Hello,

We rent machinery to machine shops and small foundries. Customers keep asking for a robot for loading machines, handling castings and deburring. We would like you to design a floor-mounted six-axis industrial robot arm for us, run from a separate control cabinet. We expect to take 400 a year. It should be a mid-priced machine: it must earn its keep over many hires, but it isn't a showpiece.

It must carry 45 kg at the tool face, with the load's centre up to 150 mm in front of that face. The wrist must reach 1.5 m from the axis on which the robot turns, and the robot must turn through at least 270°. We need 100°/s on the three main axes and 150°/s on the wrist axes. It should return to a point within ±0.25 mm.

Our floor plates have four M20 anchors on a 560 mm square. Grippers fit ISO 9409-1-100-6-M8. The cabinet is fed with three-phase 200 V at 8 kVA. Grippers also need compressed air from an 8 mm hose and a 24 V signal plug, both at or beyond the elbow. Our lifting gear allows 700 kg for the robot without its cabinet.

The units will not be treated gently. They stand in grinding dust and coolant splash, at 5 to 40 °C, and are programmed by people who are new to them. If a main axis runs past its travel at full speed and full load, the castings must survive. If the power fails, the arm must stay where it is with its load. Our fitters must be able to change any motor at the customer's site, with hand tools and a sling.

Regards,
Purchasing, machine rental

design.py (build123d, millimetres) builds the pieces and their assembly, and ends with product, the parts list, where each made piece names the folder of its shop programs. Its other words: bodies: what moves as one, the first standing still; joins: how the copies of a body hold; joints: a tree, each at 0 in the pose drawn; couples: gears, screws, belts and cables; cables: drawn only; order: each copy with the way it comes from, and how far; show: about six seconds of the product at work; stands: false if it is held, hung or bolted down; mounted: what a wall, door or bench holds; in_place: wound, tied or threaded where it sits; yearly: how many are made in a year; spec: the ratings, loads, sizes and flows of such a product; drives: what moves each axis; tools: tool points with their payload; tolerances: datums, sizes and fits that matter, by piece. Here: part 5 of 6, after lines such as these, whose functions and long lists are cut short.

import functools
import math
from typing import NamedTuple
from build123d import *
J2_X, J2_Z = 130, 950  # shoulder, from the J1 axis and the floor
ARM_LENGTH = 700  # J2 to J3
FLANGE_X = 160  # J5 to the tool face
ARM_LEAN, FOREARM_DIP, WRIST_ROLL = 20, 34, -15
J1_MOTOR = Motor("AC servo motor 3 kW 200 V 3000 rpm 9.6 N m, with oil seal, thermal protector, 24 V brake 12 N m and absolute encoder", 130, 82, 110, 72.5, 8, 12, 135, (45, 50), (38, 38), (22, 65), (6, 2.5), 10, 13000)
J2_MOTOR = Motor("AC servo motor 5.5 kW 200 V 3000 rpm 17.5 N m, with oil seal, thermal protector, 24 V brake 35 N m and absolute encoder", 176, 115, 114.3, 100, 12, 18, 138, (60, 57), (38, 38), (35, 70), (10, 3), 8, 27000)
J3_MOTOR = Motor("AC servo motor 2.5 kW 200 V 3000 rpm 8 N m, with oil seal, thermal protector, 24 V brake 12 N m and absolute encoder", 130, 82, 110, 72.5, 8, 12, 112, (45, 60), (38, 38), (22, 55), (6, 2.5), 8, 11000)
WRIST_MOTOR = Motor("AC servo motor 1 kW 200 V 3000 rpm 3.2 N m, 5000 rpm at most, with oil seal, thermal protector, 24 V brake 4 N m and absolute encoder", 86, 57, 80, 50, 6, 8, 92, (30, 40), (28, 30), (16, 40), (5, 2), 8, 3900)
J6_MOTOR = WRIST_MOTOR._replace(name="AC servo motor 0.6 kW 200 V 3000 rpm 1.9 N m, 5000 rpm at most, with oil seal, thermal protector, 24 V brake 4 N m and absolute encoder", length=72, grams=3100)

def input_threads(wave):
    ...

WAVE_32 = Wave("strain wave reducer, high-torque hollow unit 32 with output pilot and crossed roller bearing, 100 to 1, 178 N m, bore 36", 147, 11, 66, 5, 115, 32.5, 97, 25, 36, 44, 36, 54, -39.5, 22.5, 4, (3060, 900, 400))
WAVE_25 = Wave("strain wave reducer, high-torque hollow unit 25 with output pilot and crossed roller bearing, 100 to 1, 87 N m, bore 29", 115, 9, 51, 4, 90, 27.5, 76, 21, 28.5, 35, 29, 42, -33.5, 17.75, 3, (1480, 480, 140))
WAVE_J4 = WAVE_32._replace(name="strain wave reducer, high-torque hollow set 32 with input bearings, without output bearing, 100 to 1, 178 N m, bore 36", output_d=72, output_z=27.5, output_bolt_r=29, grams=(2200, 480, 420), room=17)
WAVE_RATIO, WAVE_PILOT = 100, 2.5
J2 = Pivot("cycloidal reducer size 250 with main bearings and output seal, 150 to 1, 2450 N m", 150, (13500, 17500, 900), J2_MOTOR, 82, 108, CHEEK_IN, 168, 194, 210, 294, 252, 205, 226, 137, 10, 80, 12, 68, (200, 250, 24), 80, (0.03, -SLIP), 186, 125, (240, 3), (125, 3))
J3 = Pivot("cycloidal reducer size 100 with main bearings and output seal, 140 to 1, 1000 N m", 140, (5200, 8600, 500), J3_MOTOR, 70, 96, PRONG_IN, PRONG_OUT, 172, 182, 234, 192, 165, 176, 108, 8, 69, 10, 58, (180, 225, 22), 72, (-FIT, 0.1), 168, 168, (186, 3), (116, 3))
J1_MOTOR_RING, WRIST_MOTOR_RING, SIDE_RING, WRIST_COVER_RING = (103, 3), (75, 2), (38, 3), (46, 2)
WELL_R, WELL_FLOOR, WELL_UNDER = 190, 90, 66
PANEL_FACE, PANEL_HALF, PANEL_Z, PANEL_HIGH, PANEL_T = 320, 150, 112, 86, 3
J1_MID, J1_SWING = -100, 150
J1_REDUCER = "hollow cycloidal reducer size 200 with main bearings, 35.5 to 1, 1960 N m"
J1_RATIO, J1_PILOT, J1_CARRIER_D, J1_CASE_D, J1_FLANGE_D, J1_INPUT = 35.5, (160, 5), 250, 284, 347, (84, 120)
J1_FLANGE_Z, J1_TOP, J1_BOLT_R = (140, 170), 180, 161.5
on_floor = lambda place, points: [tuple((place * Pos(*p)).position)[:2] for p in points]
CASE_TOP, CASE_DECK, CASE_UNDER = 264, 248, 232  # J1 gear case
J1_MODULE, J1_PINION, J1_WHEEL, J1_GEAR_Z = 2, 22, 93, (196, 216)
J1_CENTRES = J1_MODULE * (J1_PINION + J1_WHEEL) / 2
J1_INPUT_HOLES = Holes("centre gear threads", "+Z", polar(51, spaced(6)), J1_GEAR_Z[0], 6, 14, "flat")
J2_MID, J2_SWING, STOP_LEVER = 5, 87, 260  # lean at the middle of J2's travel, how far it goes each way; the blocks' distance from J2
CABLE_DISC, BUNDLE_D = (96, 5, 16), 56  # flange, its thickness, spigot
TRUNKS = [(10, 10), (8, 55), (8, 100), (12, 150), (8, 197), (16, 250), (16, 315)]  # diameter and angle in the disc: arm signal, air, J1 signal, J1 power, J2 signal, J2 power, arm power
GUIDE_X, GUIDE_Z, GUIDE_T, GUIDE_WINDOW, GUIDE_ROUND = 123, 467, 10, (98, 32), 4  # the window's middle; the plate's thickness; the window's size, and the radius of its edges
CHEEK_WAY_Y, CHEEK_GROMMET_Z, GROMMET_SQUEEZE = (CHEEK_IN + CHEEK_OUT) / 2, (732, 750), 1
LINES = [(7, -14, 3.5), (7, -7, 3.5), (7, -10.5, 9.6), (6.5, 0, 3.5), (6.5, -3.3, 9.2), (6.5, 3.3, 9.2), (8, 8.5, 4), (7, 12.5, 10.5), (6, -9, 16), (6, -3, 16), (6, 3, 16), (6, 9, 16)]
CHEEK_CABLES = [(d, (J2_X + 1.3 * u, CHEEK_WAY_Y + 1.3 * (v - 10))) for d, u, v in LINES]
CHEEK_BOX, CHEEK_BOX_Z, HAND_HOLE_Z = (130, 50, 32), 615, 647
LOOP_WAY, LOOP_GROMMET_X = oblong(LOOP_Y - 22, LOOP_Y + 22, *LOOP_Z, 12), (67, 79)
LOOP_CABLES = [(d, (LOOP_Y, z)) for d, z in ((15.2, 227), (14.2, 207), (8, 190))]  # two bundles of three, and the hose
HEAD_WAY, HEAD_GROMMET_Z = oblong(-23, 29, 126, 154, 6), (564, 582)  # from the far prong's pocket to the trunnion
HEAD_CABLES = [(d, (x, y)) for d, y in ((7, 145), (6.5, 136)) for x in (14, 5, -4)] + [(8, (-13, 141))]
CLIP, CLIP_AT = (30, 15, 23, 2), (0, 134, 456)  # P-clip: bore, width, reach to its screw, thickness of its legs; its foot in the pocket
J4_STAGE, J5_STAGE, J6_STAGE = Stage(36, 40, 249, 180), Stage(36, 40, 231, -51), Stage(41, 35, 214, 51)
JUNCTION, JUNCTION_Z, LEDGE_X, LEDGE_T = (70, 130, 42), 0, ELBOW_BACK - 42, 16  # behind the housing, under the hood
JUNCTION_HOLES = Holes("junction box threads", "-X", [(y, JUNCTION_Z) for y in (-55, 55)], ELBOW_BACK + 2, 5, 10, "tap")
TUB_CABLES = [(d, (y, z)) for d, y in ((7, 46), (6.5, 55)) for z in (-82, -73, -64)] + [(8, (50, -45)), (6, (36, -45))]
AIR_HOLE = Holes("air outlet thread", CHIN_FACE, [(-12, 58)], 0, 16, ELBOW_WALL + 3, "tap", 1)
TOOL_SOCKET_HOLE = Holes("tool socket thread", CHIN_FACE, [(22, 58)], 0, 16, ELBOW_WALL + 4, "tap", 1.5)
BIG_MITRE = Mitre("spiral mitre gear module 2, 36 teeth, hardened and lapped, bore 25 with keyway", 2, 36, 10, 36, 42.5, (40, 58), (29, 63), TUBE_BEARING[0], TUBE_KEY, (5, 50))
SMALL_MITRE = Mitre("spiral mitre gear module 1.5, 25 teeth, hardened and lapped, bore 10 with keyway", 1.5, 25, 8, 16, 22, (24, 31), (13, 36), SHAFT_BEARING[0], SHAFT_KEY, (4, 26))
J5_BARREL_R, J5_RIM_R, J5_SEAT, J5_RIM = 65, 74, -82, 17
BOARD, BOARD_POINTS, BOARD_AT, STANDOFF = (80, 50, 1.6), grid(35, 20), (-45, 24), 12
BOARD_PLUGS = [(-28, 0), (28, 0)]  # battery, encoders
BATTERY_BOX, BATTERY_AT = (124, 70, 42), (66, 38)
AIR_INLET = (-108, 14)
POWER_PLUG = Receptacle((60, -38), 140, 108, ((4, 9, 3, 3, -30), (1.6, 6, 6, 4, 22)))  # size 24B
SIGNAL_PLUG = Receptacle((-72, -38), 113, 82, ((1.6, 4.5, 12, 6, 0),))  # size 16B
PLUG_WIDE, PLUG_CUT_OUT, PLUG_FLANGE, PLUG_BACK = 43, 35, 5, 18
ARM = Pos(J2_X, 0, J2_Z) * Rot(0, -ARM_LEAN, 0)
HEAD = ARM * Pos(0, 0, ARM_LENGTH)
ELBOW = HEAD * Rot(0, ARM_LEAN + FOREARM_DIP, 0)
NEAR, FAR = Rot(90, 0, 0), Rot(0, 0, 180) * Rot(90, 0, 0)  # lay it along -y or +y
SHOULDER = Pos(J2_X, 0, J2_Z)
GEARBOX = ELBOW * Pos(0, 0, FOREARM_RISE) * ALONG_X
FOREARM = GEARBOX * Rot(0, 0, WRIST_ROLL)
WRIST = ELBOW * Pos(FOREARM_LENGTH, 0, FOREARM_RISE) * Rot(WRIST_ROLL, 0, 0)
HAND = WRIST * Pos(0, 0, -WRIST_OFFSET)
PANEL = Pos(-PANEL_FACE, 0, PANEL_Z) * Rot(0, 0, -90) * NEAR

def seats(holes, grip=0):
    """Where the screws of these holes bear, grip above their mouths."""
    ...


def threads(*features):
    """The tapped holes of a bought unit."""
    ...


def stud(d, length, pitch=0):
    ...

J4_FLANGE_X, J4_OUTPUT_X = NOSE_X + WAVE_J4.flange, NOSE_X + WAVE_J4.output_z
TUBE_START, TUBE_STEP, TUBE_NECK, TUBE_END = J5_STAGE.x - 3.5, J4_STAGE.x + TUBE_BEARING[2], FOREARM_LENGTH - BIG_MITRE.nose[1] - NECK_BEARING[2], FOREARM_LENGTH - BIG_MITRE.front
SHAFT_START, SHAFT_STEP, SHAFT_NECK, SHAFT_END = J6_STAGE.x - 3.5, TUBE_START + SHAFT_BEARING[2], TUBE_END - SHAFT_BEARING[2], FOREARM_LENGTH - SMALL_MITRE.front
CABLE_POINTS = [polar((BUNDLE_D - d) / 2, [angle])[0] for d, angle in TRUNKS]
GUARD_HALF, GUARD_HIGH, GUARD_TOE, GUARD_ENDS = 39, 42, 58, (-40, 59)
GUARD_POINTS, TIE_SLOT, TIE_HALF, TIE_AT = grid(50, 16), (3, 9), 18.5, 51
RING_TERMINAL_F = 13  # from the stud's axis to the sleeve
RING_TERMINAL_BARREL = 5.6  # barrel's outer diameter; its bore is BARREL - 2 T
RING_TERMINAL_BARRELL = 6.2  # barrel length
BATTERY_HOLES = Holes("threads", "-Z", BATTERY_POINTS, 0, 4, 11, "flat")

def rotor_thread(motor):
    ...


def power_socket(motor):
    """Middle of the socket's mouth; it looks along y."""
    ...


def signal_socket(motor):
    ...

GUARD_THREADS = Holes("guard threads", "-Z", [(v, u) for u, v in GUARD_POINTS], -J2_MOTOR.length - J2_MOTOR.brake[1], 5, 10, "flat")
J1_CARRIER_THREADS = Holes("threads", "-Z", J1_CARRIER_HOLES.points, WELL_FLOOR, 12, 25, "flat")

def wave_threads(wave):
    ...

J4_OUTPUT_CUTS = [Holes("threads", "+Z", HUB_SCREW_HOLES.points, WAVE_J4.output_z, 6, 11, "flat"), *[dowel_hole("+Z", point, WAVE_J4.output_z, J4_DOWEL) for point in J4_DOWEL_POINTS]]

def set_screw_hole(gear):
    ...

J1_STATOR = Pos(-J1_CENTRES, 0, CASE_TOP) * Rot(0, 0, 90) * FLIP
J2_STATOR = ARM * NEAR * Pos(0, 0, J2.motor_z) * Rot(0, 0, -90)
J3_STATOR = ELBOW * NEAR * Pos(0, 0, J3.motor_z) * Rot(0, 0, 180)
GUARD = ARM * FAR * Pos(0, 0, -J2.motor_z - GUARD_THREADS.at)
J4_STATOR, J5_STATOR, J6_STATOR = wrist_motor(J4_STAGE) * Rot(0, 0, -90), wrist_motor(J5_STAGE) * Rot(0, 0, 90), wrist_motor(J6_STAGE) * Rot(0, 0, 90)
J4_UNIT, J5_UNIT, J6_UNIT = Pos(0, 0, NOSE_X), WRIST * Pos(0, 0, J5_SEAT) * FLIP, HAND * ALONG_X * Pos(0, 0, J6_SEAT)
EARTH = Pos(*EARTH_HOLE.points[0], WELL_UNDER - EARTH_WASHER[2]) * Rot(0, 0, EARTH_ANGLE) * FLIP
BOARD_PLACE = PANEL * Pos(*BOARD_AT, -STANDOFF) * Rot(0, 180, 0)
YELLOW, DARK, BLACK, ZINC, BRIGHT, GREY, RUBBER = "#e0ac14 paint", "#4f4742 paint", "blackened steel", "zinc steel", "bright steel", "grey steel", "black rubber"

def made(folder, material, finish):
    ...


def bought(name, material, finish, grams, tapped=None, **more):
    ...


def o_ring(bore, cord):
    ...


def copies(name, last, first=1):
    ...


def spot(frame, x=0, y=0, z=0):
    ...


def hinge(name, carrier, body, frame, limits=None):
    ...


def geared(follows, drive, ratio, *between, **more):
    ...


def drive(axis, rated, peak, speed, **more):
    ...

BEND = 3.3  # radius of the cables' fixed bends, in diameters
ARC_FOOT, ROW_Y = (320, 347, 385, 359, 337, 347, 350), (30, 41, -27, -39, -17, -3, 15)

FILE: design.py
ROW_Z, ROW_SLOPE = GUIDE_Z + 7, 7  # they lie under the guide's bar, and rise through it at this angle
TWIST_LENGTH, WAIST = 440, 0.3  # the free length from tie to guide, and the share by which the bundle draws in along it
ENTRY_R, U_AT, U_EXIT = 57, 84, -90
J3_LAYERS = [(radius, outer, inner) for outer, inner in ((165, 46), (158.2, 52.8)) for radius in (80, 73, 66)] + [(58.4, 164, 50)]  # radius, and y of both legs
WORLD, JUNCTION_X, JUNCTION_TOP = Location(), JUNCTION_HOLES.at - JUNCTION[2] / 2, JUNCTION_Z + JUNCTION[0] / 2


def rounded(corners, radius):
    """A way round these corners, as (point, heading) pairs."""
    ways = [(b - a).normalized() for a, b in zip(corners, corners[1:])]
    marks = [(corners[0], ways[0])]
    for at, before, after in zip(corners[1:], ways, ways[1:]):
        half = math.radians(before.get_angle(after)) / 2
        run, rise = radius * math.tan(half), radius * (1 / math.cos(half) - 1)
        marks += [(at - before * run, before), (at + (after - before).normalized() * rise, (before + after).normalized()), (at + after * run, after)] if run > 3 else [(at, after)]
    return marks + [(corners[-1], ways[-1])]


def cable(d, *legs, finish=RUBBER):
    """Each leg is a body and its way: corners, which are rounded, or (point, heading) pairs. Between two legs the cable hangs free."""
    ways = [(body, rounded(marks, BEND * d) if isinstance(marks[0], Vector) else marks) for body, marks in legs]
    return {"d": d, "finish": finish, "through": [[body, [round(v, 2) for v in at], [round(v, 3) for v in heading]] for body, marks in ways for at, heading in marks]}


def via(frame, *points):
    return [(frame * Pos(*p)).position for p in points]


def upward(frame, *points):
    return [(at, Plane(frame).z_dir) for at in via(frame, *points)]


def plugged(stator, socket, lead):
    return via(stator, (socket[0], socket[1] + lead, socket[2]), socket)


def in_base(plug, pin, hole, lead, dip, *points):
    """From a contact of the panel, under the well, up through the cable disc."""
    u, v = plug[0] + pin[0], plug[1] + pin[1]
    return "base", via(PANEL, (u, v, PANEL_T - PLUG_BACK), (u, v, -lead)) + via(WORLD, *points, (*CABLE_POINTS[hole], dip), (*CABLE_POINTS[hole], WELL_UNDER + CABLE_DISC[2]))


def wound(hole, share):
    return [v * (1 - WAIST * share) for v in on_floor(Rot(0, 0, -J1_MID * share), CABLE_POINTS)[hole]]


def up_sleeve(hole):
    """From the cable disc to the foot of the free arc that ends in the guide."""
    low = WELL_UNDER + CABLE_DISC[2]
    return "base", via(WORLD, *[(*wound(hole, rise / TWIST_LENGTH), low + rise) for rise in ((ARC_FOOT[hole] - low) * k / 4 for k in range(1, 5))])


def from_guide(hole, ahead, *points):
    return via(WORLD, *[(GUIDE_X + x, ROW_Y[hole], ROW_Z + x * math.tan(math.radians(ROW_SLOPE))) for x in (0, ahead)], *points)


def trunk(hole, from_panel, in_turret, kind="cable"):
    return {"name": f"torsion-rated robot {kind}, PUR, +-360 degrees a metre", **cable(TRUNKS[hole][0], from_panel, up_sleeve(hole), ("turret", in_turret))}


def up_cheek(x, low):
    return [(J2_X + x, CHEEK_WAY_Y, z) for z in (low, CHEEK_BOX_Z - CHEEK_BOX[1] / 2)]


def over_j2(line):
    """From its socket on the cheek's junction box, through the grommet, and into the bow."""
    (d, u, v), (x, y) = LINES[line], CHEEK_CABLES[line][1]
    bow = (J2_X + 12 + 1.1 * u, GUARD.position.Y + GUARD_HIGH + v + 0.2, J2_Z - 40)
    return "turret", upward(WORLD, (J2_X + 3.5 * u, y, CHEEK_BOX_Z + CHEEK_BOX[1] / 2), *[(x, y, z) for z in CHEEK_GROMMET_Z], bow)


def from_guard(lines, radius, reach, *points, end=()):
    """These lines go on from the guard's tie as one bundle: the way of each, beside the bundle's middle."""
    starts = via(GUARD, *[(-u, TIE_AT - 4, GUARD_HIGH + v) for d, u, v in lines])
    first = sum(starts, Vector()) / len(starts)
    middle, ways = rounded([first, first + Plane(ARM).z_dir * reach, *via(ARM, *points), *end], radius), []
    for beside in (start - first for start in starts):
        ways.append([])
        for (_, before), (at, after) in zip(middle[:1] + middle, middle):
            beside = beside - (before + after) * (beside.dot(after) / (1 + before.dot(after)))
            ways[-1].append((at + beside, after))
    return ways


def out_of_arm(way, inside, outside):
    return [(x, *LOOP_CABLES[way][1]) for x in (inside, sum(LOOP_GROMMET_X) / 2, outside)]


def through_clip(way, below):
    x, high = ((0, 10.7), (0, 25.7), (-10.8, 18.5))[way]
    return [(CLIP_AT[0] + x, CLIP_AT[1] - high, z) for z in (below, CLIP_AT[2] + CLIP[1])]


def fanned(ways):
    """A bundle's lines from front to back, as the head grommet takes them."""
    return sorted(range(len(ways)), key=lambda k: -ways[k][-1][0].dot(Plane(ARM).x_dir))


def round_j3(way):
    """Through the head grommet, round the trunnion's bore, through a U that is bent alike all along, and back round the drum."""
    def mark(angle, y, slope):
        on_circle = ELBOW * Rot(0, -angle, 0) * Pos(radius, y, 0)
        return on_circle.position, Plane(on_circle * Rot(slope, 0, 0)).z_dir

    (d, (x, y)), (radius, outer, inner), shape = HEAD_CABLES[way], J3_LAYERS[way], [Vector()]
    lean = math.asin((x + ENTRY_R) / (radius + ENTRY_R))
    entry = ARM_LEAN + FOREARM_DIP - 90 + math.degrees(lean)
    for slope in (math.radians(k + 0.5) for k in range(180)):
        shape.append(shape[-1] + Vector(math.cos(slope), math.sin(slope)) / math.sqrt((0.45 * (outer - inner)) ** -2 - math.cos(slope) ** 4 / radius ** 2))
    size, climb = (outer - inner) / shape[-1].Y, 0.7 * (outer - y)
    leg = [mark(U_AT + (entry - U_AT) * t, outer - climb * t * t, -math.degrees(math.atan(2 * climb * t / radius / math.radians(U_AT - entry)))) for t in (1, 0.75, 0.5, 0.25)]
    bight = [mark(U_AT + math.degrees(size * shape[slope].X / radius), outer - size * shape[slope].Y, slope) for slope in range(0, 181, 30)]
    return (("lower arm", upward(ARM, (x, y, HEAD_GROMMET_Z[0] - 14), (x, y, ARM_LENGTH - (radius + ENTRY_R) * math.cos(lean))) + leg + bight[:3]),
            ("elbow", bight[4:] + [mark(U_AT + (U_EXIT - U_AT) * k / 6, inner, 180) for k in range(1, 7)]))


def from_drum(way, *points):
    radius, outer, inner = J3_LAYERS[way]
    return via(ELBOW, (-8, inner, -radius), (-20, inner, -radius), *points)


def out_of_tub(way, inside, outside):
    return [(x, *TUB_CABLES[way][1]) for x in (inside, outside)]


def into_junction(x, y, z):
    return [(x, y, z), (JUNCTION_HOLES.at - JUNCTION[2], y, z)]


def from_junction(x, y, rise, *points):
    return via(ELBOW, (JUNCTION_X + x, y, JUNCTION_TOP), (JUNCTION_X + x, y, rise), *points)


def into_chin(hole, lead):
    return via(ELBOW * seats(hole)[0], (0, 0, -lead), (0, 0, -14))


def to_elbow(first, ways, socket_y):
    """A bundle of three lines, from the cheek's junction box to the elbow's."""
    return [cable(LINES[first][0], over_j2(first + k), ("lower arm", ways[k]), *round_j3(first + layer),
                  ("elbow", from_drum(first + layer, *out_of_tub(first + layer, -100, 10 * layer - 224), *into_junction(10 * layer - 224, socket_y, 24 - 18 * layer)))) for layer, k in enumerate(fanned(ways))]


# J1: the trunks are tied at the cable disc. Greased, and held by nothing, they rise through the sleeve and run over in arcs of about 7.5 diameters or wider to the guide under the deck.
#   Each twists along all of that way, and is torsion-rated for 360 degrees a metre. They slide in the guide as they wind; their tight bends come after it.
# J2: twelve thin lines cross the axis behind the encoder guard, free for 250 mm from the cheek grommet to the guard's tie. Their bow keeps 7.5 diameters at both ends of travel.
# J3: the loop that is seen stays on the lower arm, outside the hood's sweep. In the trunnion the greased lines lie in three layers of nested U's, which their own spring
#   holds out against bore and drum, clear of the motor. The U's roll round by half of J3's turn, bent to about 7.5 diameters; the hose inside them to 50 mm.
CABLES = [
    # J1 power, J1 signal
    trunk(3, in_base(POWER_PLUG.at, (-36, 0), 3, 40, 20, (-200, -10, 22)), from_guide(3, 50, (173, -143, 470), (-42, -45, 465)) + plugged(J1_STATOR, power_socket(J1_MOTOR), 62)),
    trunk(2, in_base(SIGNAL_PLUG.at, (10, 0), 2, 40, 33, (-200, 50, 36)), from_guide(2, 64, (187, -143, 484), (-42, -55, 484)) + plugged(J1_STATOR, signal_socket(J1_MOTOR), 62)),
    # to the cheek's junction box: J2 power, J2 signal, arm power, arm signal, air
    trunk(5, in_base(POWER_PLUG.at, (-14, 0), 5, 46, 11, (-190, -50, 14)), from_guide(5, 78, (230, 92, 473), *up_cheek(22, 480))),
    trunk(4, in_base(SIGNAL_PLUG.at, (28, 0), 4, 40, 33, (-200, 20, 40)), from_guide(4, 100, (238, 94, 474), *up_cheek(46, 495))),
    trunk(6, in_base(POWER_PLUG.at, (14, 0), 6, 46, 11, (-200, -92, 12), (-40, -100, 12)), from_guide(6, 105, (171, 113, 473), *up_cheek(-6, 492))),
    trunk(0, in_base(SIGNAL_PLUG.at, (-10, 0), 0, 40, 12, (-200, 70, 14), (-20, 70, 14)), from_guide(0, 43, (166, 88, 474), *up_cheek(-32, 490))),
    trunk(1, in_base(AIR_INLET, (0, 0), 1, 40, 30, (-220, 106, 34), (-30, 80, 30)), from_guide(1, 32, (155, 83, 474), *up_cheek(-50, 490)), "air hose"),
    # from that box: the four cores of J2 power, and J2 signal with the brake's pair
    *[cable(6, over_j2(8 + k), ("lower arm", marks)) for k, marks in enumerate(from_guard(LINES[8:], 28, 51, (71, 190, 69), (78, 128, -11), (59, 66, -46), end=plugged(J2_STATOR, power_socket(J2_MOTOR), 32)))],
    cable(7, over_j2(7), ("lower arm", from_guard(LINES[7:8], 22, 32, (58, 151, 68), (58, 120, -49), end=plugged(J2_STATOR, signal_socket(J2_MOTOR), 10))[0])),
    # J3 power and the two arm signal lines; J4, J5 and J6 power; air
    *to_elbow(0, from_guard(LINES[:3], 26, 41, (-18, 67, 77), (4, 49, 151), *out_of_arm(0, 36, 112), (107, 84, 309), (66, 88, 356), *through_clip(0, 432)), 18),
    *to_elbow(3, from_guard(LINES[3:6], 25, 42, (20, 64, 77), (28, 51, 189), *out_of_arm(1, 53, 129), (111, 56, 343), (57, 88, 322), *through_clip(1, 403)), 40),
    cable(8, over_j2(6), ("lower arm", from_guard(LINES[6:7], 26, 48, (40, 71, 64), (32, 35, 172), *out_of_arm(2, 50, 151), (98, 41, 321), (38, 65, 327), *through_clip(2, 401))[0]),
          *round_j3(6), ("elbow", from_drum(6, (-92, 49, -54), (-90, -9, -74), (81, -30, -99)) + into_chin(AIR_HOLE, 50))),
    # leads from the elbow's junction box: power and signal of J3 to J6, and the tool socket
    cable(8, ("elbow", plugged(J3_STATOR, power_socket(J3_MOTOR), 34)[::-1] + via(ELBOW, *out_of_tub(6, -100, -195), *into_junction(-193, -10, -22)))),
    cable(6, ("elbow", plugged(J3_STATOR, signal_socket(J3_MOTOR), 21)[::-1] + via(ELBOW, (-48, 67, -34), (-89, 54, -32), *out_of_tub(7, -101, -185), *into_junction(-191, -34, -22)))),
    cable(8, ("elbow", from_junction(-10, -36, 150, (0, -44, 172)) + plugged(J4_STATOR, power_socket(WRIST_MOTOR), 36))),
    cable(6, ("elbow", from_junction(-10, -22, 155, (0, -30, 186)) + plugged(J4_STATOR, signal_socket(WRIST_MOTOR), 23))),
    cable(8, ("elbow", from_junction(-10, -6, 150, (0, -6, 176)) + plugged(J5_STATOR, power_socket(WRIST_MOTOR), 36))),
    cable(6, ("elbow", from_junction(10, -12, 135, (0, -10, 162)) + plugged(J5_STATOR, signal_socket(WRIST_MOTOR), 23))),
    cable(8, ("elbow", from_junction(-10, 48, 150, (30, 70, 176)) + plugged(J6_STATOR, power_socket(J6_MOTOR), 38))),
    cable(6, ("elbow", from_junction(-10, 30, 145, (20, 64, 162)) + plugged(J6_STATOR, signal_socket(J6_MOTOR), 23))),
    cable(6, ("elbow", from_junction(10, 12, 120, (-50, 12, 120), (55, 10, 80), (100, 15, 10)) + into_chin(TOOL_SOCKET_HOLE, 50))),
    # protective earth, from the power receptacle to its own screw in the base
    cable(5, ("base", via(PANEL, *[(POWER_PLUG.at[0] + 44, POWER_PLUG.at[1], z) for z in (PANEL_T - PLUG_BACK, -30)]) + via(WORLD, (-230, -100, 56))
              + via(EARTH, *[(x, 0, RING_TERMINAL_BARREL / 2) for x in (56, RING_TERMINAL_F + RING_TERMINAL_BARRELL - 0.8)])), finish="green plastic"),
    # battery box to battery board, battery board to signal receptacle
    cable(4, ("base", via(PANEL, (*BATTERY_AT, PANEL_T), (*BATTERY_AT, -42)) + via(BOARD_PLACE, (*BOARD_PLUGS[0], 30), (*BOARD_PLUGS[0], BOARD[2])))),
    cable(4, ("base", via(BOARD_PLACE, (*BOARD_PLUGS[1], BOARD[2]), (*BOARD_PLUGS[1], 28)) + via(PANEL, *[(SIGNAL_PLUG.at[0] - 28, SIGNAL_PLUG.at[1] + 9, z) for z in (-34, PANEL_T - PLUG_BACK)]))),
]

product = {
    "name": "Six-axis industrial robot arm",
    "yearly": 400,
    "pieces": {
        "Base": made("base", "cast iron", DARK),

        "Stop ring": made("stop_ring", "mild steel S235", BLACK),
        "Stop lug": made("stop_lug", "steel C45", BLACK),
        "Zero pointer": made("zero_pointer", "mild steel S235", ZINC),
        "Ring screw": {"bought": "ISO10642 M12x40 10.9"},
        "Lug screw": {"bought": "ISO4762 M16x65 12.9"},
        "Lug dowel": bought("hardened dowel pin 20 m6 x 50, steel, ISO 8734", "hardened steel", BRIGHT, 123),
        "Boss screw": {"bought": "ISO4762 M6x8"},
        "Pointer screw": {"bought": "ISO7380 M6x12"},  # low heads: the turret's dog passes over them
        "Eye bolt": bought("eye bolt DIN580 M12, 340 kg, steel C15E, zinc-plated", "forged steel C15E", ZINC, 180, stud(12, 20)),
        "Cable sleeve": made("cable_sleeve", "steel C45", BRIGHT),
        "J1 lip seal": bought("rotary shaft seal 360 x 400 x 18, type AS with dust lip, nbr", "rubber NBR", RUBBER, 700),
        "Base cover": made("base_cover", "mild steel S235", DARK),
        "Base cover screw": {"bought": "ISO4762 M6x12"},
        "Connector panel": made("connector_panel", "mild steel S235", DARK),
        "Panel screw": {"bought": "ISO4762 M6x12"},
        "Power receptacle": bought("heavy-duty connector, bulkhead housing 24B, 400 V, 9 contacts of 40 A, 24 of 10 A and earth, motor power and brakes", "aluminium", ZINC, 380),
        "Signal receptacle": bought("heavy-duty connector, bulkhead housing 16B, 250 V, 72 contacts of 10 A, encoder and tool signals", "aluminium", ZINC, 280),
        "Receptacle screw": {"bought": "ISO4762 M4x14"},
        "Receptacle nut": {"bought": "ISO4032 M4"},
        "Battery box": bought("battery box with lid, 4 alkaline C cells, 6 V, encoder backup", "ABS", "black plastic", 400, threads(BATTERY_HOLES)),
        "Battery box screw": {"bought": "ISO4762 M4x12"},
        "Air inlet": bought("bulkhead push-in fitting M16x1 for 8 mm hose", "brass", "brass", 45, stud(16, 18, 1)),
        "Air inlet nut": bought("panel nut M16x1", "brass", "brass", 9, [{"male": False, "d": 16, "pitch": 1, "from": (0, 0, 0), "to": (0, 0, 5)}]),
        "Board standoff": bought("hexagon standoff M3 x 12, tapped through", "brass", "brass", 2, [{"male": False, "d": 3, "pitch": 0.5, "from": (0, 0, 0), "to": (0, 0, STANDOFF)}]),
        "Battery board": made("battery_board", "FR4", "green plastic"),
        "Standoff screw": {"bought": "ISO4762 M3x8"},
        "Board screw": {"bought": "ISO4762 M3x6"},
        "Cable disc": made("cable_disc", "acetal (POM)", "white plastic"),
        "Cable tie": bought("cable tie 7.6 x 200, low head", "PA6", "black plastic", 3, flexible=True),
        "Cable guide": made("cable_guide", "acetal (POM)", "white plastic"),
        "Cable disc nut": {"bought": "ISO7040 M5"},
        "Cable disc screw": {"bought": "ISO4762 M5x16"},
        "Earth washer": bought("serrated lock washer DIN 6798 A for M6", "spring steel", ZINC, 0.4),
        "Earth terminal": bought("crimp ring terminal M6, yellow, 4-6 mm2", "copper, tinned", "tin", 1.9),
        "Earth terminal sleeve": bought("crimp ring terminal M6, yellow, 4-6 mm2", "pvc", "yellow plastic", 0.2),
        "Earth screw": {"bought": "ISO4762 M6x10"},
        "J1 reducer carrier": bought(J1_REDUCER, "alloy steel", GREY, 29000, threads(J1_CARRIER_THREADS)),
        "Flange dowel": bought("hardened dowel pin 10 m6 x 20, steel, ISO 8734", "hardened steel", BRIGHT, 12),
        "J1 carrier screw": {"bought": "ISO4762 M12x45 12.9"},
        "Turret": made("turret", "ductile iron", YELLOW),
        "J1 gear case": made("j1_gear_case", "cast iron", GREY),
        "Wear sleeve": bought("shaft wear sleeve 355 x 360 x 32, stainless, hardened and plunge-ground to Ra 0.4", "stainless steel 420", BRIGHT, 670),
        "J1 reducer case": bought(J1_REDUCER, "alloy steel", GREY, 16000),
        "J1 reducer input": bought(J1_REDUCER, "alloy steel", BRIGHT, 2400, threads(J1_INPUT_HOLES)),
        "Centre gear": made("centre_gear", "case-hardening steel 16MnCr5", BRIGHT),
        "Centre gear screw": {"bought": "ISO4762 M6x30"},
        "Centre bearing inner ring": bought("thin section ball bearing 61816, 80 x 100 x 10", "bearing steel", BRIGHT, 52),
        "Centre bearing outer ring": bought("thin section ball bearing 61816, 80 x 100 x 10", "bearing steel", BRIGHT, 98),
        "Sleeve lip seal": bought("rotary shaft seal 70 x 90 x 10, type A, nbr", "rubber NBR", RUBBER, 40),
        "Turret screw": {"bought": "ISO4762 M12x140"},
        "J1 case screw": {"bought": "ISO4762 M12x50"},
        "J1 motor stator": bought(J1_MOTOR.name, "steel", "black paint", 0.56 * J1_MOTOR.grams),
        "J1 motor rotor": bought(J1_MOTOR.name, "steel", BRIGHT, 0.26 * J1_MOTOR.grams, threads(rotor_thread(J1_MOTOR))),
        "J1 motor brake": bought(J1_MOTOR.name, "steel", "blackened steel", 0.15 * J1_MOTOR.grams),
        "J1 motor encoder": bought(J1_MOTOR.name, "PBT", "#c0281e plastic", 0.03 * J1_MOTOR.grams),
        "J1 motor screw": {"bought": "ISO4762 M8x25"},
        "J1 motor O-ring": o_ring(*J1_MOTOR_RING),
        "J1 pinion": made("j1_pinion", "case-hardening steel 16MnCr5", BRIGHT),
        "J1 pinion washer": bought("heavy hardened washer DIN 6340 for M10", "steel", BLACK, 16),
        "J1 pinion screw": {"bought": "ISO4762 M10x25"},
        "Cable bracket": made("cable_bracket", "mild steel S235", ZINC),
        "Bracket screw": {"bought": "ISO4762 M6x12"},
        "J1 buffer": bought("urethane stop block 85 x 50 x 35, 95 Shore A, with two steel bushes for M6", "rubber", RUBBER, 175),
        "J2 buffer": bought("urethane stop block 120 x 40 x 40, 95 Shore A, with two steel bushes for M6", "rubber", RUBBER, 225),
        "Buffer screw": {"bought": "ISO4762 M6x16"},
        "Cheek pad screw": {"bought": "ISO4762 M6x10"},
        "Cheek grommet": bought("split rubber cable grommet 54 x 36 x 18, twelve ways, with strain relief", "rubber", RUBBER, 33),
        "Cheek junction box": bought("junction box with keyed sockets, 250 V 40 A, five motors, their signals and a push-in union for 8 mm hose", "PA6", "grey plastic", 320),
        "Cheek box screw": {"bought": "ISO4762 M5x40"},
        "Cheek cover": made("cheek_cover", "mild steel S235", YELLOW),
        "Cheek cover screw": {"bought": "ISO7380 M6x10"},
        "Front plate": made("front_plate", "mild steel S235", YELLOW),
        "Front plate screw": {"bought": "ISO4762 M6x12"},
        "Motor hatch": made("motor_hatch", "mild steel S235", YELLOW),
        "Hatch screw": {"bought": "ISO7380 M6x12"},
        "Lower arm": made("lower_arm", "ductile iron", YELLOW),
        "Core plug": bought("cup core plug 25, DIN 443", "steel", YELLOW, 7),
        "J2 reducer case": bought(J2.name, "alloy steel", YELLOW, J2.grams[0]),
        "J2 case screw": {"bought": "ISO4762 M10x35 12.9"},
        "J2 reducer carrier": bought(J2.name, "alloy steel", GREY, J2.grams[1]),
        "J2 reducer input": bought(J2.name, "alloy steel", BRIGHT, J2.grams[2]),
        "J2 carrier screw": {"bought": "ISO4762 M12x90 12.9"},
        "J2 motor stator": bought(J2_MOTOR.name, "steel", "black paint", 0.56 * J2_MOTOR.grams),
        "J2 motor rotor": bought(J2_MOTOR.name, "steel", BRIGHT, 0.26 * J2_MOTOR.grams, threads(rotor_thread(J2_MOTOR))),
        "J2 motor brake": bought(J2_MOTOR.name, "steel", "blackened steel", 0.15 * J2_MOTOR.grams, threads(GUARD_THREADS)),
        "J2 motor encoder": bought(J2_MOTOR.name, "PBT", "#c0281e plastic", 0.03 * J2_MOTOR.grams),
        "J2 motor screw": {"bought": "ISO4762 M12x35"},
        "Encoder guard": made("encoder_guard", "mild steel S235", ZINC),
        "Guard screw": {"bought": "ISO4762 M5x10"},
        "Guard tie": bought("cable tie 7.6 x 200, low head", "PA6", "black plastic", 3, flexible=True),
        "J2 input screw": {"bought": "ISO4762 M8x40"},
        "Shoulder bearing inner ring": bought("thin section ball bearing 61840 sealed, C3, 200 x 250 x 24", "bearing steel", BRIGHT, 945),
        "Shoulder bearing outer ring": bought("thin section ball bearing 61840 sealed, C3, 200 x 250 x 24", "bearing steel", BRIGHT, 1755),
        "Shoulder trunnion": made("shoulder_trunnion", "cast iron", YELLOW),
        "Shoulder disc": made("shoulder_disc", "aluminium 6061-T6", YELLOW),
        "Shoulder O-ring": o_ring(*J2.disc_ring),
        "J2 hub O-ring": o_ring(*J2.hub_ring),
        "Shoulder disc screw": {"bought": "ISO4762 M10x60 8.8"},
        "Elbow housing": made("elbow_housing", "aluminium A356", YELLOW),
        "J3 reducer case": bought(J3.name, "alloy steel", YELLOW, J3.grams[0]),
        "J3 reducer carrier": bought(J3.name, "alloy steel", GREY, J3.grams[1]),
        "J3 reducer input": bought(J3.name, "alloy steel", BRIGHT, J3.grams[2]),
        "J3 carrier screw": {"bought": "ISO4762 M10x80 12.9"},
        "J3 motor stator": bought(J3_MOTOR.name, "steel", "black paint", 0.56 * J3_MOTOR.grams),
        "J3 motor rotor": bought(J3_MOTOR.name, "steel", BRIGHT, 0.26 * J3_MOTOR.grams, threads(rotor_thread(J3_MOTOR))),
        "J3 motor brake": bought(J3_MOTOR.name, "steel", "blackened steel", 0.15 * J3_MOTOR.grams),
        "J3 motor encoder": bought(J3_MOTOR.name, "PBT", "#c0281e plastic", 0.03 * J3_MOTOR.grams),
        "J3 motor screw": {"bought": "ISO4762 M8x25"},
        "J3 input screw": {"bought": "ISO4762 M8x40"},
        "Elbow bearing inner ring": bought("thin section ball bearing 61836 sealed, C3, 180 x 225 x 22", "bearing steel", BRIGHT, 700),
        "Elbow bearing outer ring": bought("thin section ball bearing 61836 sealed, C3, 180 x 225 x 22", "bearing steel", BRIGHT, 1300),
        "Elbow trunnion": made("elbow_trunnion", "cast iron", YELLOW),
        "Elbow disc": made("elbow_disc", "aluminium 6061-T6", YELLOW),
        "Elbow O-ring": o_ring(*J3.disc_ring),
        "J3 hub O-ring": o_ring(*J3.hub_ring),
        "Elbow disc screw": {"bought": "ISO4762 M8x35 8.8"},
        "Plug seal": bought("bonded seal M20, 20.7 x 28 x 1.5, nitrile, 400 bar", "steel", ZINC, 2.5),
        "Grease plug": bought("hexagon screw plug M20x1.5", "steel", BLACK, 90, stud(20, 14, 1.5)),
        "Grease nipple": bought("grease nipple DIN 71412 A M10x1", "steel", ZINC, 7, stud(10, 5.5, 1)),
        "Blanking plug": bought("hexagon screw plug M10x1", "steel", BLACK, 11, stud(10, 8, 1)),
        "Prong cover": made("prong_cover", "mild steel S235", YELLOW),
        "Prong cover screw": {"bought": "ISO4762 M6x12"},
        "Prong top screw": {"bought": "ISO7380 M6x12"},
        "Loop grommet": bought("split rubber cable grommet 68 x 46 x 12, three ways, with strain relief", "rubber", RUBBER, 40),
        "Head grommet": bought("split rubber cable grommet 54 x 30 x 18, seven ways, with strain relief", "rubber", RUBBER, 29),
        "Loop clip": bought("rubber-lined steel P-clip for a bundle of 30, band 15 wide, M6 hole 23 from its middle", "steel", BLACK, 20),
        "Loop clip screw": {"bought": "ISO4762 M6x16"},
        "J3 buffer": bought("urethane stop pad 52 x 42 x 40, one edge bevelled, 95 Shore A, natural", "rubber", "#d9a021 rubber", 85),
        "Tail plate": made("tail_plate", "mild steel S235", YELLOW),
        "Tail plate screw": {"bought": "ISO10642 M8x25"},
        "Elbow hood": made("elbow_hood", "aluminium A356", YELLOW),
        "Hood screw": {"bought": "ISO7380 M5x14"},
        "Top plate": made("top_plate", "mild steel S235", "#5c3126 paint"),
        "Top plate screw": {"bought": "ISO7380 M4x8"},
        "Square plate O-ring": o_ring(*SIDE_RING),
        "Square plate": made("square_plate", "mild steel S235", YELLOW),
        "Square plate screw": {"bought": "ISO4762 M6x16"},
        "Stop peg": made("stop_peg", "steel C45", BLACK),
        "Stop peg screw": {"bought": "ISO4762 M12x50 12.9"},
        "Nut plate": made("nut_plate", "steel C45", ZINC),
        "Grommet": bought("split rubber cable grommet 55 x 37 x 12, eight ways, with strain relief", "rubber", RUBBER, 23),
        "Air outlet": bought("push-in wall fitting M16x1 for 8 mm hose", "brass", BLACK, 35, stud(16, 14, 1)),
        "Tool socket": bought("keyed M12 panel socket, 8 poles, 30 V 2 A, thread M16x1.5", "brass", BLACK, 22, stud(16, 14, 1.5)),
        "Junction box": bought("junction box with keyed sockets, 250 V 25 A, four motors and four encoders", "PA6", "grey plastic", 380),
        "Junction box screw": {"bought": "ISO4762 M5x50"},
        "Motor plate": made("motor_plate", "aluminium 6061-T6", "aluminium"),
        "Motor plate screw": {"bought": "ISO4762 M6x16"},
        "Motor plate dowel": {"bought": "ISO2338 6x20"},
        "J4 motor stator": bought(WRIST_MOTOR.name, "steel", "black paint", 0.56 * WRIST_MOTOR.grams),
        "J4 motor rotor": bought(WRIST_MOTOR.name, "steel", BRIGHT, 0.26 * WRIST_MOTOR.grams, threads(rotor_thread(WRIST_MOTOR))),
        "J4 motor brake": bought(WRIST_MOTOR.name, "steel", "blackened steel", 0.15 * WRIST_MOTOR.grams),
        "J4 motor encoder": bought(WRIST_MOTOR.name, "PBT", "#c0281e plastic", 0.03 * WRIST_MOTOR.grams),
        "J4 pinion": made("j4_pinion", "case-hardening steel 16MnCr5", BRIGHT),
        "J5 motor stator": bought(WRIST_MOTOR.name, "steel", "black paint", 0.56 * WRIST_MOTOR.grams),
        "J5 motor rotor": bought(WRIST_MOTOR.name, "steel", BRIGHT, 0.26 * WRIST_MOTOR.grams, threads(rotor_thread(WRIST_MOTOR))),
        "J5 motor brake": bought(WRIST_MOTOR.name, "steel", "blackened steel", 0.15 * WRIST_MOTOR.grams),
        "J5 motor encoder": bought(WRIST_MOTOR.name, "PBT", "#c0281e plastic", 0.03 * WRIST_MOTOR.grams),
        "J5 pinion": made("j5_pinion", "case-hardening steel 16MnCr5", BRIGHT),
        "J6 motor stator": bought(J6_MOTOR.name, "steel", "black paint", 0.56 * J6_MOTOR.grams),
        "J6 motor rotor": bought(J6_MOTOR.name, "steel", BRIGHT, 0.26 * J6_MOTOR.grams, threads(rotor_thread(J6_MOTOR))),
        "J6 motor brake": bought(J6_MOTOR.name, "steel", "blackened steel", 0.15 * J6_MOTOR.grams),
        "J6 motor encoder": bought(J6_MOTOR.name, "PBT", "#c0281e plastic", 0.03 * J6_MOTOR.grams),
        "J6 pinion": made("j6_pinion", "case-hardening steel 16MnCr5", BRIGHT),
        "Wrist motor O-ring": o_ring(*WRIST_MOTOR_RING),
        "Wrist motor screw": {"bought": "ISO4762 M6x18"},
        "Pinion washer": bought("heavy hardened washer DIN 6340 for M8", "steel", BLACK, 11),
        "J4 pinion screw": {"bought": "ISO4762 M8x40"},
        "Pinion screw": {"bought": "ISO4762 M8x25"},
        "Collar": made("collar", "aluminium 6061-T6", YELLOW),
        "Collar screw": {"bought": "ISO4762 M8x35"},
        "J4 reducer housing": bought(WAVE_J4.name, "alloy steel", GREY, WAVE_J4.grams[0]),
        "J4 reducer output": bought(WAVE_J4.name, "bearing steel", BRIGHT, WAVE_J4.grams[1], threads(J4_OUTPUT_CUTS[0])),
        "J4 reducer input": bought(WAVE_J4.name, "alloy steel", BRIGHT, WAVE_J4.grams[2], threads(input_threads(WAVE_J4))),
        "J4 reducer screw": {"bought": "ISO4762 M5x20"},
        "J4 gear": made("j4_gear", "case-hardening steel 16MnCr5", BRIGHT),
        "J4 gear screw": {"bought": "ISO4762 M4x60"},
        "Collar bearing inner ring": bought("crossed roller bearing 90 x 130 x 16, split outer ring, 45 kN", "bearing steel", BRIGHT, 250),
        "Collar bearing outer ring": bought("crossed roller bearing 90 x 130 x 16, split outer ring, 45 kN", "bearing steel", BRIGHT, 500),
        "Bearing retainer": made("bearing_retainer", "aluminium 6061-T6", YELLOW),
        "Retainer screw": {"bought": "ISO10642 M5x20"},
        "Collar lip seal": bought("rotary shaft seal 100 x 120 x 12, type A, nbr", "rubber NBR", RUBBER, 60),
        "J4 hub": made("j4_hub", "steel C45", YELLOW),
        "J4 clamp ring": made("j4_clamp_ring", "steel C45", BRIGHT),
        "J4 clamp screw": {"bought": "ISO4762 M4x20 8.8"},
        "J4 dowel": bought("hardened dowel pin 6 m6 x 16, steel, ISO 8734", "hardened steel", BRIGHT, 3.5),
        "Hub screw": {"bought": "ISO4762 M6x50 12.9"},
        "Tube lip seal": bought("rotary shaft seal 28 x 37 x 6, type A, fkm", "rubber FKM", RUBBER, 6),
        "Forearm": made("forearm", "aluminium A356", YELLOW),
        "Forearm screw": {"bought": "ISO4762 M8x30"},
        "Wrist housing": made("wrist_housing", "aluminium A356", YELLOW),
        "Neck washer": made("neck_washer", "mild steel S235", ZINC),
        "Neck screw": {"bought": "ISO4762 M6x30"},
        "Wrist cover O-ring": o_ring(*WRIST_COVER_RING),
        "Wrist cover": made("wrist_cover", "mild steel S235", YELLOW),
        "Wrist cover screw": {"bought": "ISO7380 M4x8"},
        "Tube shaft": made("tube_shaft", "alloy steel 42CrMo4", BRIGHT),
        "J5 gear": made("j5_gear", "case-hardening steel 16MnCr5", BRIGHT),
        "Tube key": bought("parallel key DIN6885 A 4 x 4 x 10, steel C45", "steel C45", BRIGHT, 1.2),
        "Shaft circlip": bought("shaft circlip DIN 471 10 x 1, groove 9.6 x 1.1", "spring steel", BLACK, 0.4, flexible=True),
        "Tube circlip": bought("shaft circlip DIN 471 25 x 1.2, groove 23.9 x 1.3", "spring steel", BLACK, 2, flexible=True),
        "Tube bearing inner ring": {"bought": "BEARING 6805"},
        "Tube bearing outer ring": {"bought": "BEARING 6805"},
        "Neck bearing inner ring": bought("thin section ball bearing 61905, 25 x 42 x 9", "bearing steel", BRIGHT, 15),
        "Neck bearing outer ring": bought("thin section ball bearing 61905, 25 x 42 x 9", "bearing steel", BRIGHT, 27),
        "Large mitre gear": bought(BIG_MITRE.name + ", right hand", "steel C45", BRIGHT, 330, threads(set_screw_hole(BIG_MITRE))),
        "Large shim": bought("shim ring 25 x 29 x 0.5", "steel", BRIGHT, 0.7),
        "Large set screw": {"bought": "ISO4026 M5x6"},
        "Flanged mitre gear": bought("spiral mitre ring gear module 2, 36 teeth, hardened and lapped, pilot 36, six holes on 45, left hand", "steel C45", BRIGHT, 220),
        "Flange shim": bought("shim ring 36 x 54 x 0.5, six holes on 45", "steel", BRIGHT, 4.6),
        "Bearing plate": made("bearing_plate", "mild steel S235", BLACK),
        "Mitre gear screw": {"bought": "ISO4762 M4x14"},
        "Centre shaft": made("centre_shaft", "alloy steel 42CrMo4", BRIGHT),
        "J6 gear": made("j6_gear", "case-hardening steel 16MnCr5", BRIGHT),
        "Cross shaft": made("cross_shaft", "alloy steel 42CrMo4", BRIGHT),
        "Shaft bearing inner ring": bought("thin section ball bearing 61800 2RS, contact seals, 10 x 19 x 5", "bearing steel", BRIGHT, 2),
        "Shaft bearing outer ring": bought("thin section ball bearing 61800 2RS, contact seals, 10 x 19 x 5", "bearing steel", BRIGHT, 3.5),
        "Right mitre gear": bought(SMALL_MITRE.name + ", right hand", "steel C45", BRIGHT, 60, threads(set_screw_hole(SMALL_MITRE))),
        "Left mitre gear": bought(SMALL_MITRE.name + ", left hand", "steel C45", BRIGHT, 60, threads(set_screw_hole(SMALL_MITRE))),
        "Small shim": bought("shim ring 10 x 13 x 0.5", "steel", BRIGHT, 0.2),
        "Small set screw": {"bought": "ISO4026 M4x6"},
        "Shaft key": bought("parallel key DIN6885 A 3 x 3 x 10, steel C45", "steel C45", BRIGHT, 0.7),
        "J5 reducer housing": bought(WAVE_32.name, "alloy steel", YELLOW, WAVE_32.grams[0]),
        "J5 reducer output": bought(WAVE_32.name, "bearing steel", BRIGHT, WAVE_32.grams[1], threads(wave_threads(WAVE_32))),
        "J5 reducer input": bought(WAVE_32.name, "alloy steel", BRIGHT, WAVE_32.grams[2], threads(input_threads(WAVE_32))),
        "J5 reducer screw": {"bought": "ISO4762 M5x20"},
        "J5 output disc": made("j5_output_disc", "aluminium 6061-T6", YELLOW),
        "J5 disc screw": {"bought": "ISO4762 M5x14"},
        "Tilting body": made("tilting_body", "aluminium A356", YELLOW),
        "Tilting body screw": {"bought": "ISO4762 M6x25"},
        "Cross bearing inner ring": {"bought": "BEARING 698"},
        "Cross bearing outer ring": {"bought": "BEARING 698"},
        "J6 reducer housing": bought(WAVE_25.name, "alloy steel", GREY, WAVE_25.grams[0]),
        "J6 reducer output": bought(WAVE_25.name, "bearing steel", BRIGHT, WAVE_25.grams[1], threads(wave_threads(WAVE_25))),
        "J6 reducer input": bought(WAVE_25.name, "alloy steel", BRIGHT, WAVE_25.grams[2], threads(input_threads(WAVE_25))),
        "J6 input shaft": made("j6_input_shaft", "alloy steel 42CrMo4", BRIGHT),
        "J6 input screw": {"bought": "ISO4762 M3x8"},
        "J6 clamp ring": made("j6_clamp_ring", "steel C45", BLACK),
        "J6 reducer screw": {"bought": "ISO4762 M4x25"},
        "Tool flange": made("tool_flange", "steel C45", BLACK),
        "Tool flange screw": {"bought": "ISO4762 M4x20"},
    },
    "bodies": {
        "base": ["Base-1", "Stop ring-1", "Stop lug-1", "Zero pointer-1", *copies("Ring screw", 8), *copies("Lug screw", 2), *copies("Lug dowel", 2), *copies("Boss screw", 2), *copies("Pointer screw", 2),
            *copies("Eye bolt", 4), "Cable sleeve-1", "J1 lip seal-1", "Base cover-1", *copies("Base cover screw", 4), "Connector panel-1", *copies("Panel screw", 4),
            "Power receptacle-1", "Signal receptacle-1", *copies("Receptacle screw", 8), *copies("Receptacle nut", 8), "Battery box-1", *copies("Battery box screw", 2), "Air inlet-1", "Air inlet nut-1",
            *copies("Board standoff", 4), "Battery board-1", *copies("Standoff screw", 4), *copies("Board screw", 4), "Cable disc-1", "Cable tie-1",
            *copies("Cable disc screw", 2), "Earth washer-1", "Earth terminal-1", "Earth terminal sleeve-1", "Earth screw-1", "J1 reducer carrier-1",
            "Flange dowel-1", *copies("J1 carrier screw", 12), "Plug seal-5", "Grease plug-5"],
        "turret": ["Cable guide-1", "Wear sleeve-1", *copies("Cable disc nut", 2), *copies("Cable disc screw", 4, 3), "Turret-1", "J1 gear case-1", "J1 reducer case-1",
            "Centre bearing outer ring-1", "Sleeve lip seal-1", *copies("Turret screw", 14), *copies("J1 case screw", 2), "J1 motor stator-1", "J1 motor brake-1",
            "J1 motor encoder-1", *copies("J1 motor screw", 4), "J1 motor O-ring-1", "Cable bracket-1", *copies("Bracket screw", 2), *copies("Buffer screw", 6), "Cheek pad screw-1",
            *copies("J1 buffer", 2), "J2 buffer-1", "Cheek grommet-1", "Front plate-1", *copies("Front plate screw", 5), "Motor hatch-1", *copies("Hatch screw", 4),
            "J2 reducer case-1", "Shoulder bearing inner ring-1", "Shoulder trunnion-1", *copies("Shoulder disc", 2), *copies("Shoulder O-ring", 2),
            *copies("Shoulder disc screw", 20), *copies("Plug seal", 2), *copies("Grease plug", 2), "Grease nipple-3", "Blanking plug-1", "Blanking plug-3", "Blanking plug-8",
            *copies("J2 case screw", 4), *copies("Flange dowel", 7, 6), "Cheek junction box-1", *copies("Cheek box screw", 2), "Cheek cover-1", *copies("Cheek cover screw", 4)],
        "J1 centre gear": ["J1 reducer input-1", "Centre gear-1", *copies("Centre gear screw", 6), "Centre bearing inner ring-1"],
        "J1 rotor": ["J1 motor rotor-1", "J1 pinion-1", "J1 pinion washer-1", "J1 pinion screw-1"],
        "lower arm": ["Lower arm-1", "J2 reducer carrier-1", "Flange dowel-2", *copies("J2 carrier screw", 12), "J2 motor stator-1", "J2 motor brake-1", "J2 motor encoder-1",
            *copies("J2 motor screw", 4), "Shoulder bearing outer ring-1", *copies("J2 hub O-ring", 2), "J3 reducer case-1", "Elbow bearing inner ring-1", "Elbow trunnion-1",
            *copies("Elbow disc", 2), *copies("Elbow O-ring", 2), *copies("Elbow disc screw", 20), *copies("Plug seal", 4, 3), *copies("Grease plug", 4, 3), "Grease nipple-1", "Blanking plug-9",
            "Blanking plug-2", *copies("Prong cover", 2), *copies("Prong cover screw", 4), *copies("Prong top screw", 4), "Loop grommet-1", "Tail plate-1",
            *copies("Tail plate screw", 6), "J2 buffer-2", *copies("Buffer screw", 8, 7), *copies("J3 buffer", 4), "Encoder guard-1", *copies("Guard screw", 4), "Guard tie-1",
            "Head grommet-1", "Loop clip-1", "Loop clip screw-1", *copies("Flange dowel", 9, 8), "Core plug-1"],
        "J2 rotor": ["J2 reducer input-1", "J2 motor rotor-1", "J2 input screw-1"],
        "elbow": ["Elbow housing-1", "J3 reducer carrier-1", "Flange dowel-3", *copies("J3 carrier screw", 12), "J3 motor stator-1", "J3 motor brake-1",
            "J3 motor encoder-1", *copies("J3 motor screw", 4), "Elbow bearing outer ring-1", *copies("J3 hub O-ring", 2), "Elbow hood-1", *copies("Hood screw", 5),
            "Top plate-1", *copies("Top plate screw", 3), "Square plate O-ring-1", "Square plate-1", *copies("Square plate screw", 4), *copies("Stop peg", 2), *copies("Stop peg screw", 2),
            *copies("Nut plate", 2), "Grommet-1", "Air outlet-1", "Tool socket-1", "Junction box-1", *copies("Junction box screw", 2), "Motor plate-1", *copies("Motor plate screw", 5),
            *copies("Motor plate dowel", 2), "J4 motor stator-1", "J4 motor brake-1", "J4 motor encoder-1", "J5 motor stator-1", "J5 motor brake-1", "J5 motor encoder-1",
            "J6 motor stator-1", "J6 motor brake-1", "J6 motor encoder-1", *copies("Wrist motor O-ring", 3), *copies("Wrist motor screw", 12), "Collar-1",
            *copies("Collar screw", 8), "J4 reducer housing-1", *copies("J4 reducer screw", 12), "Collar bearing outer ring-1", "Collar lip seal-1",
            "Bearing retainer-1", *copies("Retainer screw", 8), "Grease nipple-2", "Grease nipple-4", *copies("Blanking plug", 5, 4)],
        "J3 rotor": ["J3 reducer input-1", "J3 motor rotor-1", "J3 input screw-1"],
        "J4 rotor": ["J4 motor rotor-1", "J4 pinion-1", "Pinion washer-1", "J4 pinion screw-1"],
        "J5 rotor": ["J5 motor rotor-1", "J5 pinion-1", "Pinion washer-2", "Pinion screw-1"],
        "J6 rotor": ["J6 motor rotor-1", "J6 pinion-1", "Pinion washer-3", "Pinion screw-2"],
        "forearm": ["J4 reducer output-1", "Collar bearing inner ring-1", "J4 hub-1", *copies("Hub screw", 10), "Forearm-1", *copies("Forearm screw", 8), "Wrist housing-1",
            *copies("Neck screw", 8), "Wrist cover O-ring-1", "Wrist cover-1", *copies("Wrist cover screw", 4), "Neck bearing outer ring-1", "J5 reducer housing-1",
            *copies("J5 reducer screw", 12), *copies("Flange dowel", 5, 4), "Flange dowel-10", "Neck washer-1", "Grease nipple-5", "Blanking plug-6",
            "J4 clamp ring-1", *copies("J4 clamp screw", 12), *copies("J4 dowel", 2), *copies("Tube lip seal", 2)],
        "J4 input": ["J4 reducer input-1", "J4 gear-1", *copies("J4 gear screw", 6), "Tube bearing outer ring-1"],
        "tube shaft": ["Tube shaft-1", "J5 gear-1", *copies("Tube key", 2), "Tube circlip-1", "Tube bearing inner ring-1", "Neck bearing inner ring-1", "Large mitre gear-1", "Large set screw-1",
            "Large shim-1", "Shaft bearing outer ring-1", "Shaft bearing outer ring-3"],
        "centre shaft": ["Shaft circlip-1", "Centre shaft-1", "J6 gear-1", "Shaft bearing inner ring-1", "Shaft bearing inner ring-3", "Right mitre gear-1", "Small shim-1", "Small set screw-1",
            *copies("Shaft key", 2)],
        "J5 input": ["Flanged mitre gear-1", "Flange shim-1", "Bearing plate-1", *copies("Mitre gear screw", 6), "Shaft bearing outer ring-2", "J5 reducer input-1"],
        "cross shaft": ["Cross shaft-1", "Shaft bearing inner ring-2", "Left mitre gear-1", "Right mitre gear-2", *copies("Small shim", 3, 2), *copies("Small set screw", 3, 2), *copies("Shaft key", 4, 3),
            "Cross bearing inner ring-1"],
        "J6 input": ["Left mitre gear-2", "Small shim-4", "Small set screw-4", "Shaft key-5", "J6 reducer input-1", "J6 input shaft-1", *copies("J6 input screw", 6)],
        "hand": ["J5 reducer output-1", "J5 output disc-1", *copies("J5 disc screw", 12), "Tilting body-1", *copies("Tilting body screw", 8), "Cross bearing outer ring-1",
            "J6 reducer housing-1", "J6 clamp ring-1", *copies("J6 reducer screw", 12), "Grease nipple-6", "Blanking plug-7"],
        "flange": ["J6 reducer output-1", "Tool flange-1", *copies("Tool flange screw", 12)],
    },
    # Every screw is set with medium thread lock. The faces round a grease room that have no O-ring, the pressed sleeves and the carrier screws' heads get anaerobic flange sealant.
    "joins": [[a, b, "press"] for a, b in (
        ("Cable sleeve-1", "Base-1"), ("J1 lip seal-1", "Base-1"), ("Sleeve lip seal-1", "J1 gear case-1"), ("Wear sleeve-1", "J1 gear case-1"), ("Collar lip seal-1", "Bearing retainer-1"),
        ("Cheek grommet-1", "Turret-1"), ("Loop grommet-1", "Lower arm-1"), ("Head grommet-1", "Lower arm-1"), ("Grommet-1", "Elbow housing-1"),
        ("Motor plate dowel-1", "Elbow housing-1"), ("Motor plate dowel-2", "Elbow housing-1"), ("Lug dowel-1", "Base-1"), ("Lug dowel-2", "Base-1"), ("Core plug-1", "Lower arm-1"),
        ("Tube lip seal-1", "J4 hub-1"), ("Tube lip seal-2", "Forearm-1"), ("J4 dowel-1", "J4 reducer output-1"), ("J4 dowel-2", "J4 reducer output-1"),
        ("Flange dowel-6", "J2 reducer case-1"), ("Flange dowel-7", "J2 reducer case-1"), ("Flange dowel-8", "J3 reducer case-1"), ("Flange dowel-9", "J3 reducer case-1"),
        ("Flange dowel-1", "J1 reducer carrier-1"), ("Flange dowel-2", "J2 reducer carrier-1"), ("Flange dowel-3", "J3 reducer carrier-1"), ("Flange dowel-4", "Forearm-1"), ("Flange dowel-5", "Forearm-1"), ("Flange dowel-10", "Forearm-1"),
        ("Centre bearing inner ring-1", "Centre gear-1"), ("Shoulder bearing inner ring-1", "Shoulder trunnion-1"), ("Elbow bearing outer ring-1", "Elbow housing-1"),
        ("Tube bearing inner ring-1", "Tube shaft-1"), ("Neck bearing inner ring-1", "Tube shaft-1"), ("Cross bearing inner ring-1", "Cross shaft-1"),
        ("Shaft bearing outer ring-1", "Tube shaft-1"), ("Shaft bearing outer ring-3", "Tube shaft-1"), ("Shaft bearing outer ring-2", "Flanged mitre gear-1"))]
    + [[pad, "Lower arm-1", "glue"] for pad in copies("J3 buffer", 4)],
    "joints": [
        hinge("J1", "base", "turret", Pos(0, 0, J1_FLANGE_Z[0]), [J1_MID - J1_SWING, J1_MID + J1_SWING]),
        hinge("J2", "turret", "lower arm", SHOULDER * FAR, [ARM_LEAN + J2_MID - J2_SWING, ARM_LEAN + J2_MID + J2_SWING]),
        hinge("J3", "lower arm", "elbow", HEAD * FAR, [-246.5, 23.5]),
        hinge("J4", "elbow", "forearm", GEARBOX * Pos(0, 0, J4_OUTPUT_X), [-270 - WRIST_ROLL, 270 - WRIST_ROLL]),
        hinge("J5", "forearm", "hand", WRIST * Pos(0, 0, J5_SEAT), [-120, 120]),
        hinge("J6", "hand", "flange", J6_UNIT, [-360, 360]),
        hinge("J1 centre gear", "turret", "J1 centre gear", Pos(0, 0, J1_GEAR_Z[0])),
        hinge("J1 rotor", "turret", "J1 rotor", Pos(-J1_CENTRES, 0, CASE_TOP)),
        hinge("J2 rotor", "lower arm", "J2 rotor", J2_STATOR),
        hinge("J3 rotor", "elbow", "J3 rotor", J3_STATOR),
        hinge("J4 input", "elbow", "J4 input", GEARBOX * J4_UNIT),
        hinge("J4 rotor", "elbow", "J4 rotor", J4_STATOR),
        hinge("J5 input", "forearm", "J5 input", J5_UNIT),
        hinge("tube shaft", "forearm", "tube shaft", FOREARM * Pos(0, 0, TUBE_NECK)),
        hinge("J5 rotor", "elbow", "J5 rotor", J5_STATOR),
        hinge("J6 input", "hand", "J6 input", J6_UNIT),
        hinge("cross shaft", "hand", "cross shaft", HAND),
        hinge("centre shaft", "forearm", "centre shaft", FOREARM * Pos(0, 0, SHAFT_NECK)),
        hinge("J6 rotor", "elbow", "J6 rotor", J6_STATOR),
    ],
    # The wrist is a differential: J4 also turns the J5 and J6 motors, and J5 the J6 motor, one turn of the shaft for one of the joint.
    "couples": [
        geared("J1 centre gear", "J1", J1_RATIO, "J1 reducer input-1", "J1 reducer carrier-1", unit=True),
        geared("J1 rotor", "J1 centre gear", -J1_WHEEL / J1_PINION, "J1 pinion-1", "Centre gear-1"),
        geared("J2 rotor", "J2", -J2.ratio, "J2 reducer input-1", "J2 reducer carrier-1", unit=True),
        geared("J3 rotor", "J3", -J3.ratio, "J3 reducer input-1", "J3 reducer carrier-1", unit=True),
        geared("J4 input", "J4", -WAVE_RATIO, "J4 reducer input-1", "J4 reducer output-1", unit=True),
        geared("J4 rotor", "J4 input", -J4_STAGE.wheel / J4_STAGE.pinion, "J4 pinion-1", "J4 gear-1"),
        geared("J5 input", "J5", WAVE_RATIO, "J5 reducer input-1", "J5 reducer output-1", unit=True),
        geared("tube shaft", "J5 input", 1, "Large mitre gear-1", "Flanged mitre gear-1"),
        geared("J5 rotor", "tube shaft", -J5_STAGE.wheel / J5_STAGE.pinion, "J5 pinion-1", "J5 gear-1"),
        geared("J6 input", "J6", -WAVE_RATIO, "J6 reducer input-1", "J6 reducer output-1", unit=True),
        geared("cross shaft", "J6 input", -1, "Right mitre gear-2", "Left mitre gear-2"),
        geared("centre shaft", "cross shaft", -1, "Right mitre gear-1", "Left mitre gear-1"),
        geared("J6 rotor", "centre shaft", -J6_STAGE.wheel / J6_STAGE.pinion, "J6 pinion-1", "J6 gear-1"),
    ],
    "drives": [drive("J1", 1150, 3300, 120), drive("J2", 2100, 4200, 120), drive("J3", 900, 1900, 120),
               drive("J4", 178, 333, 180), drive("J5", 178, 333, 180, **{"with": "J4"}), drive("J6", 87, 157, 250, **{"with": "J5"})],
    "tools": [{"on": "Tool flange-1", "at": spot(HAND, FLANGE_X), "payload_kg": 45}],
    # The controller stands in a cabinet of its own; its two stop buttons and the gate switch drop the drive contactors and the brake supply.
    # 200 V three-phase, 8 kVA, from its six servo amplifiers, through the power receptacle (J1 to J3 on its nine 40 A contacts; J4 to J6 and the brakes on 21 of its 24 of 10 A);
    #   the windings' thermostats return in the signal cables:
    #   J1 3 kW, 12 A, 35 A peak: J1 power, 4 x 2.5 mm2. J2 5.5 kW, 20 A, 40 A peak: J2 power, 4 x 6 mm2, and four single cores of 6 mm2 from the cheek's junction box.
    #   J3 2.5 kW, 10 A, 22 A peak (4 x 1.5 mm2); J4 and J5 1 kW, 4.5 A, 9 A peak, J6 0.6 kW, 3 A, 6 A peak (4 x 0.75 mm2 each): arm power to the cheek's junction box,
    #   one thin robot cable each to the elbow's, and one lead each.
    #   The cores have thin ETFE walls under PUR, for 90 C. Enclosed at 40 C, three circuits together, 6 mm2 carry 27 A, 2.5 mm2 15.5 A and 1.5 mm2 11.5 A (IEC 60204-1, method B2).
    # 5 V 2 A from the cabinet's axis board, through the signal receptacle: six absolute encoders, 0.3 A each, by J1 signal, J2 signal, and arm signal with its four leads.
    # 24 V 2 A from the cabinet's I/O board: the tool socket, by arm signal and the tool lead.
    # The signal receptacle's 72 contacts: 36 for the encoders and their screens, 12 for the thermostats, 8 for the tool. It is of another size than the power receptacle, so the plugs can't be swapped.
    # 6 V 1 mA from the battery box, through the battery board, into the signal cables: keeps the encoders' counts.
    # Earth, 6 mm2, from the power receptacle to its own screw in the base; the fourth core of each motor cable earths its motor and the link that carries it.
    # The breakers and the fuses of the 24 V and 5 V rails are in the cabinet; the battery has its fuse on its board.
    # Air, 6 bar, from the inlet on the panel to the outlet under the elbow.
    "cables": CABLES,
    "order": [
        {"put": ["Base-1"]},
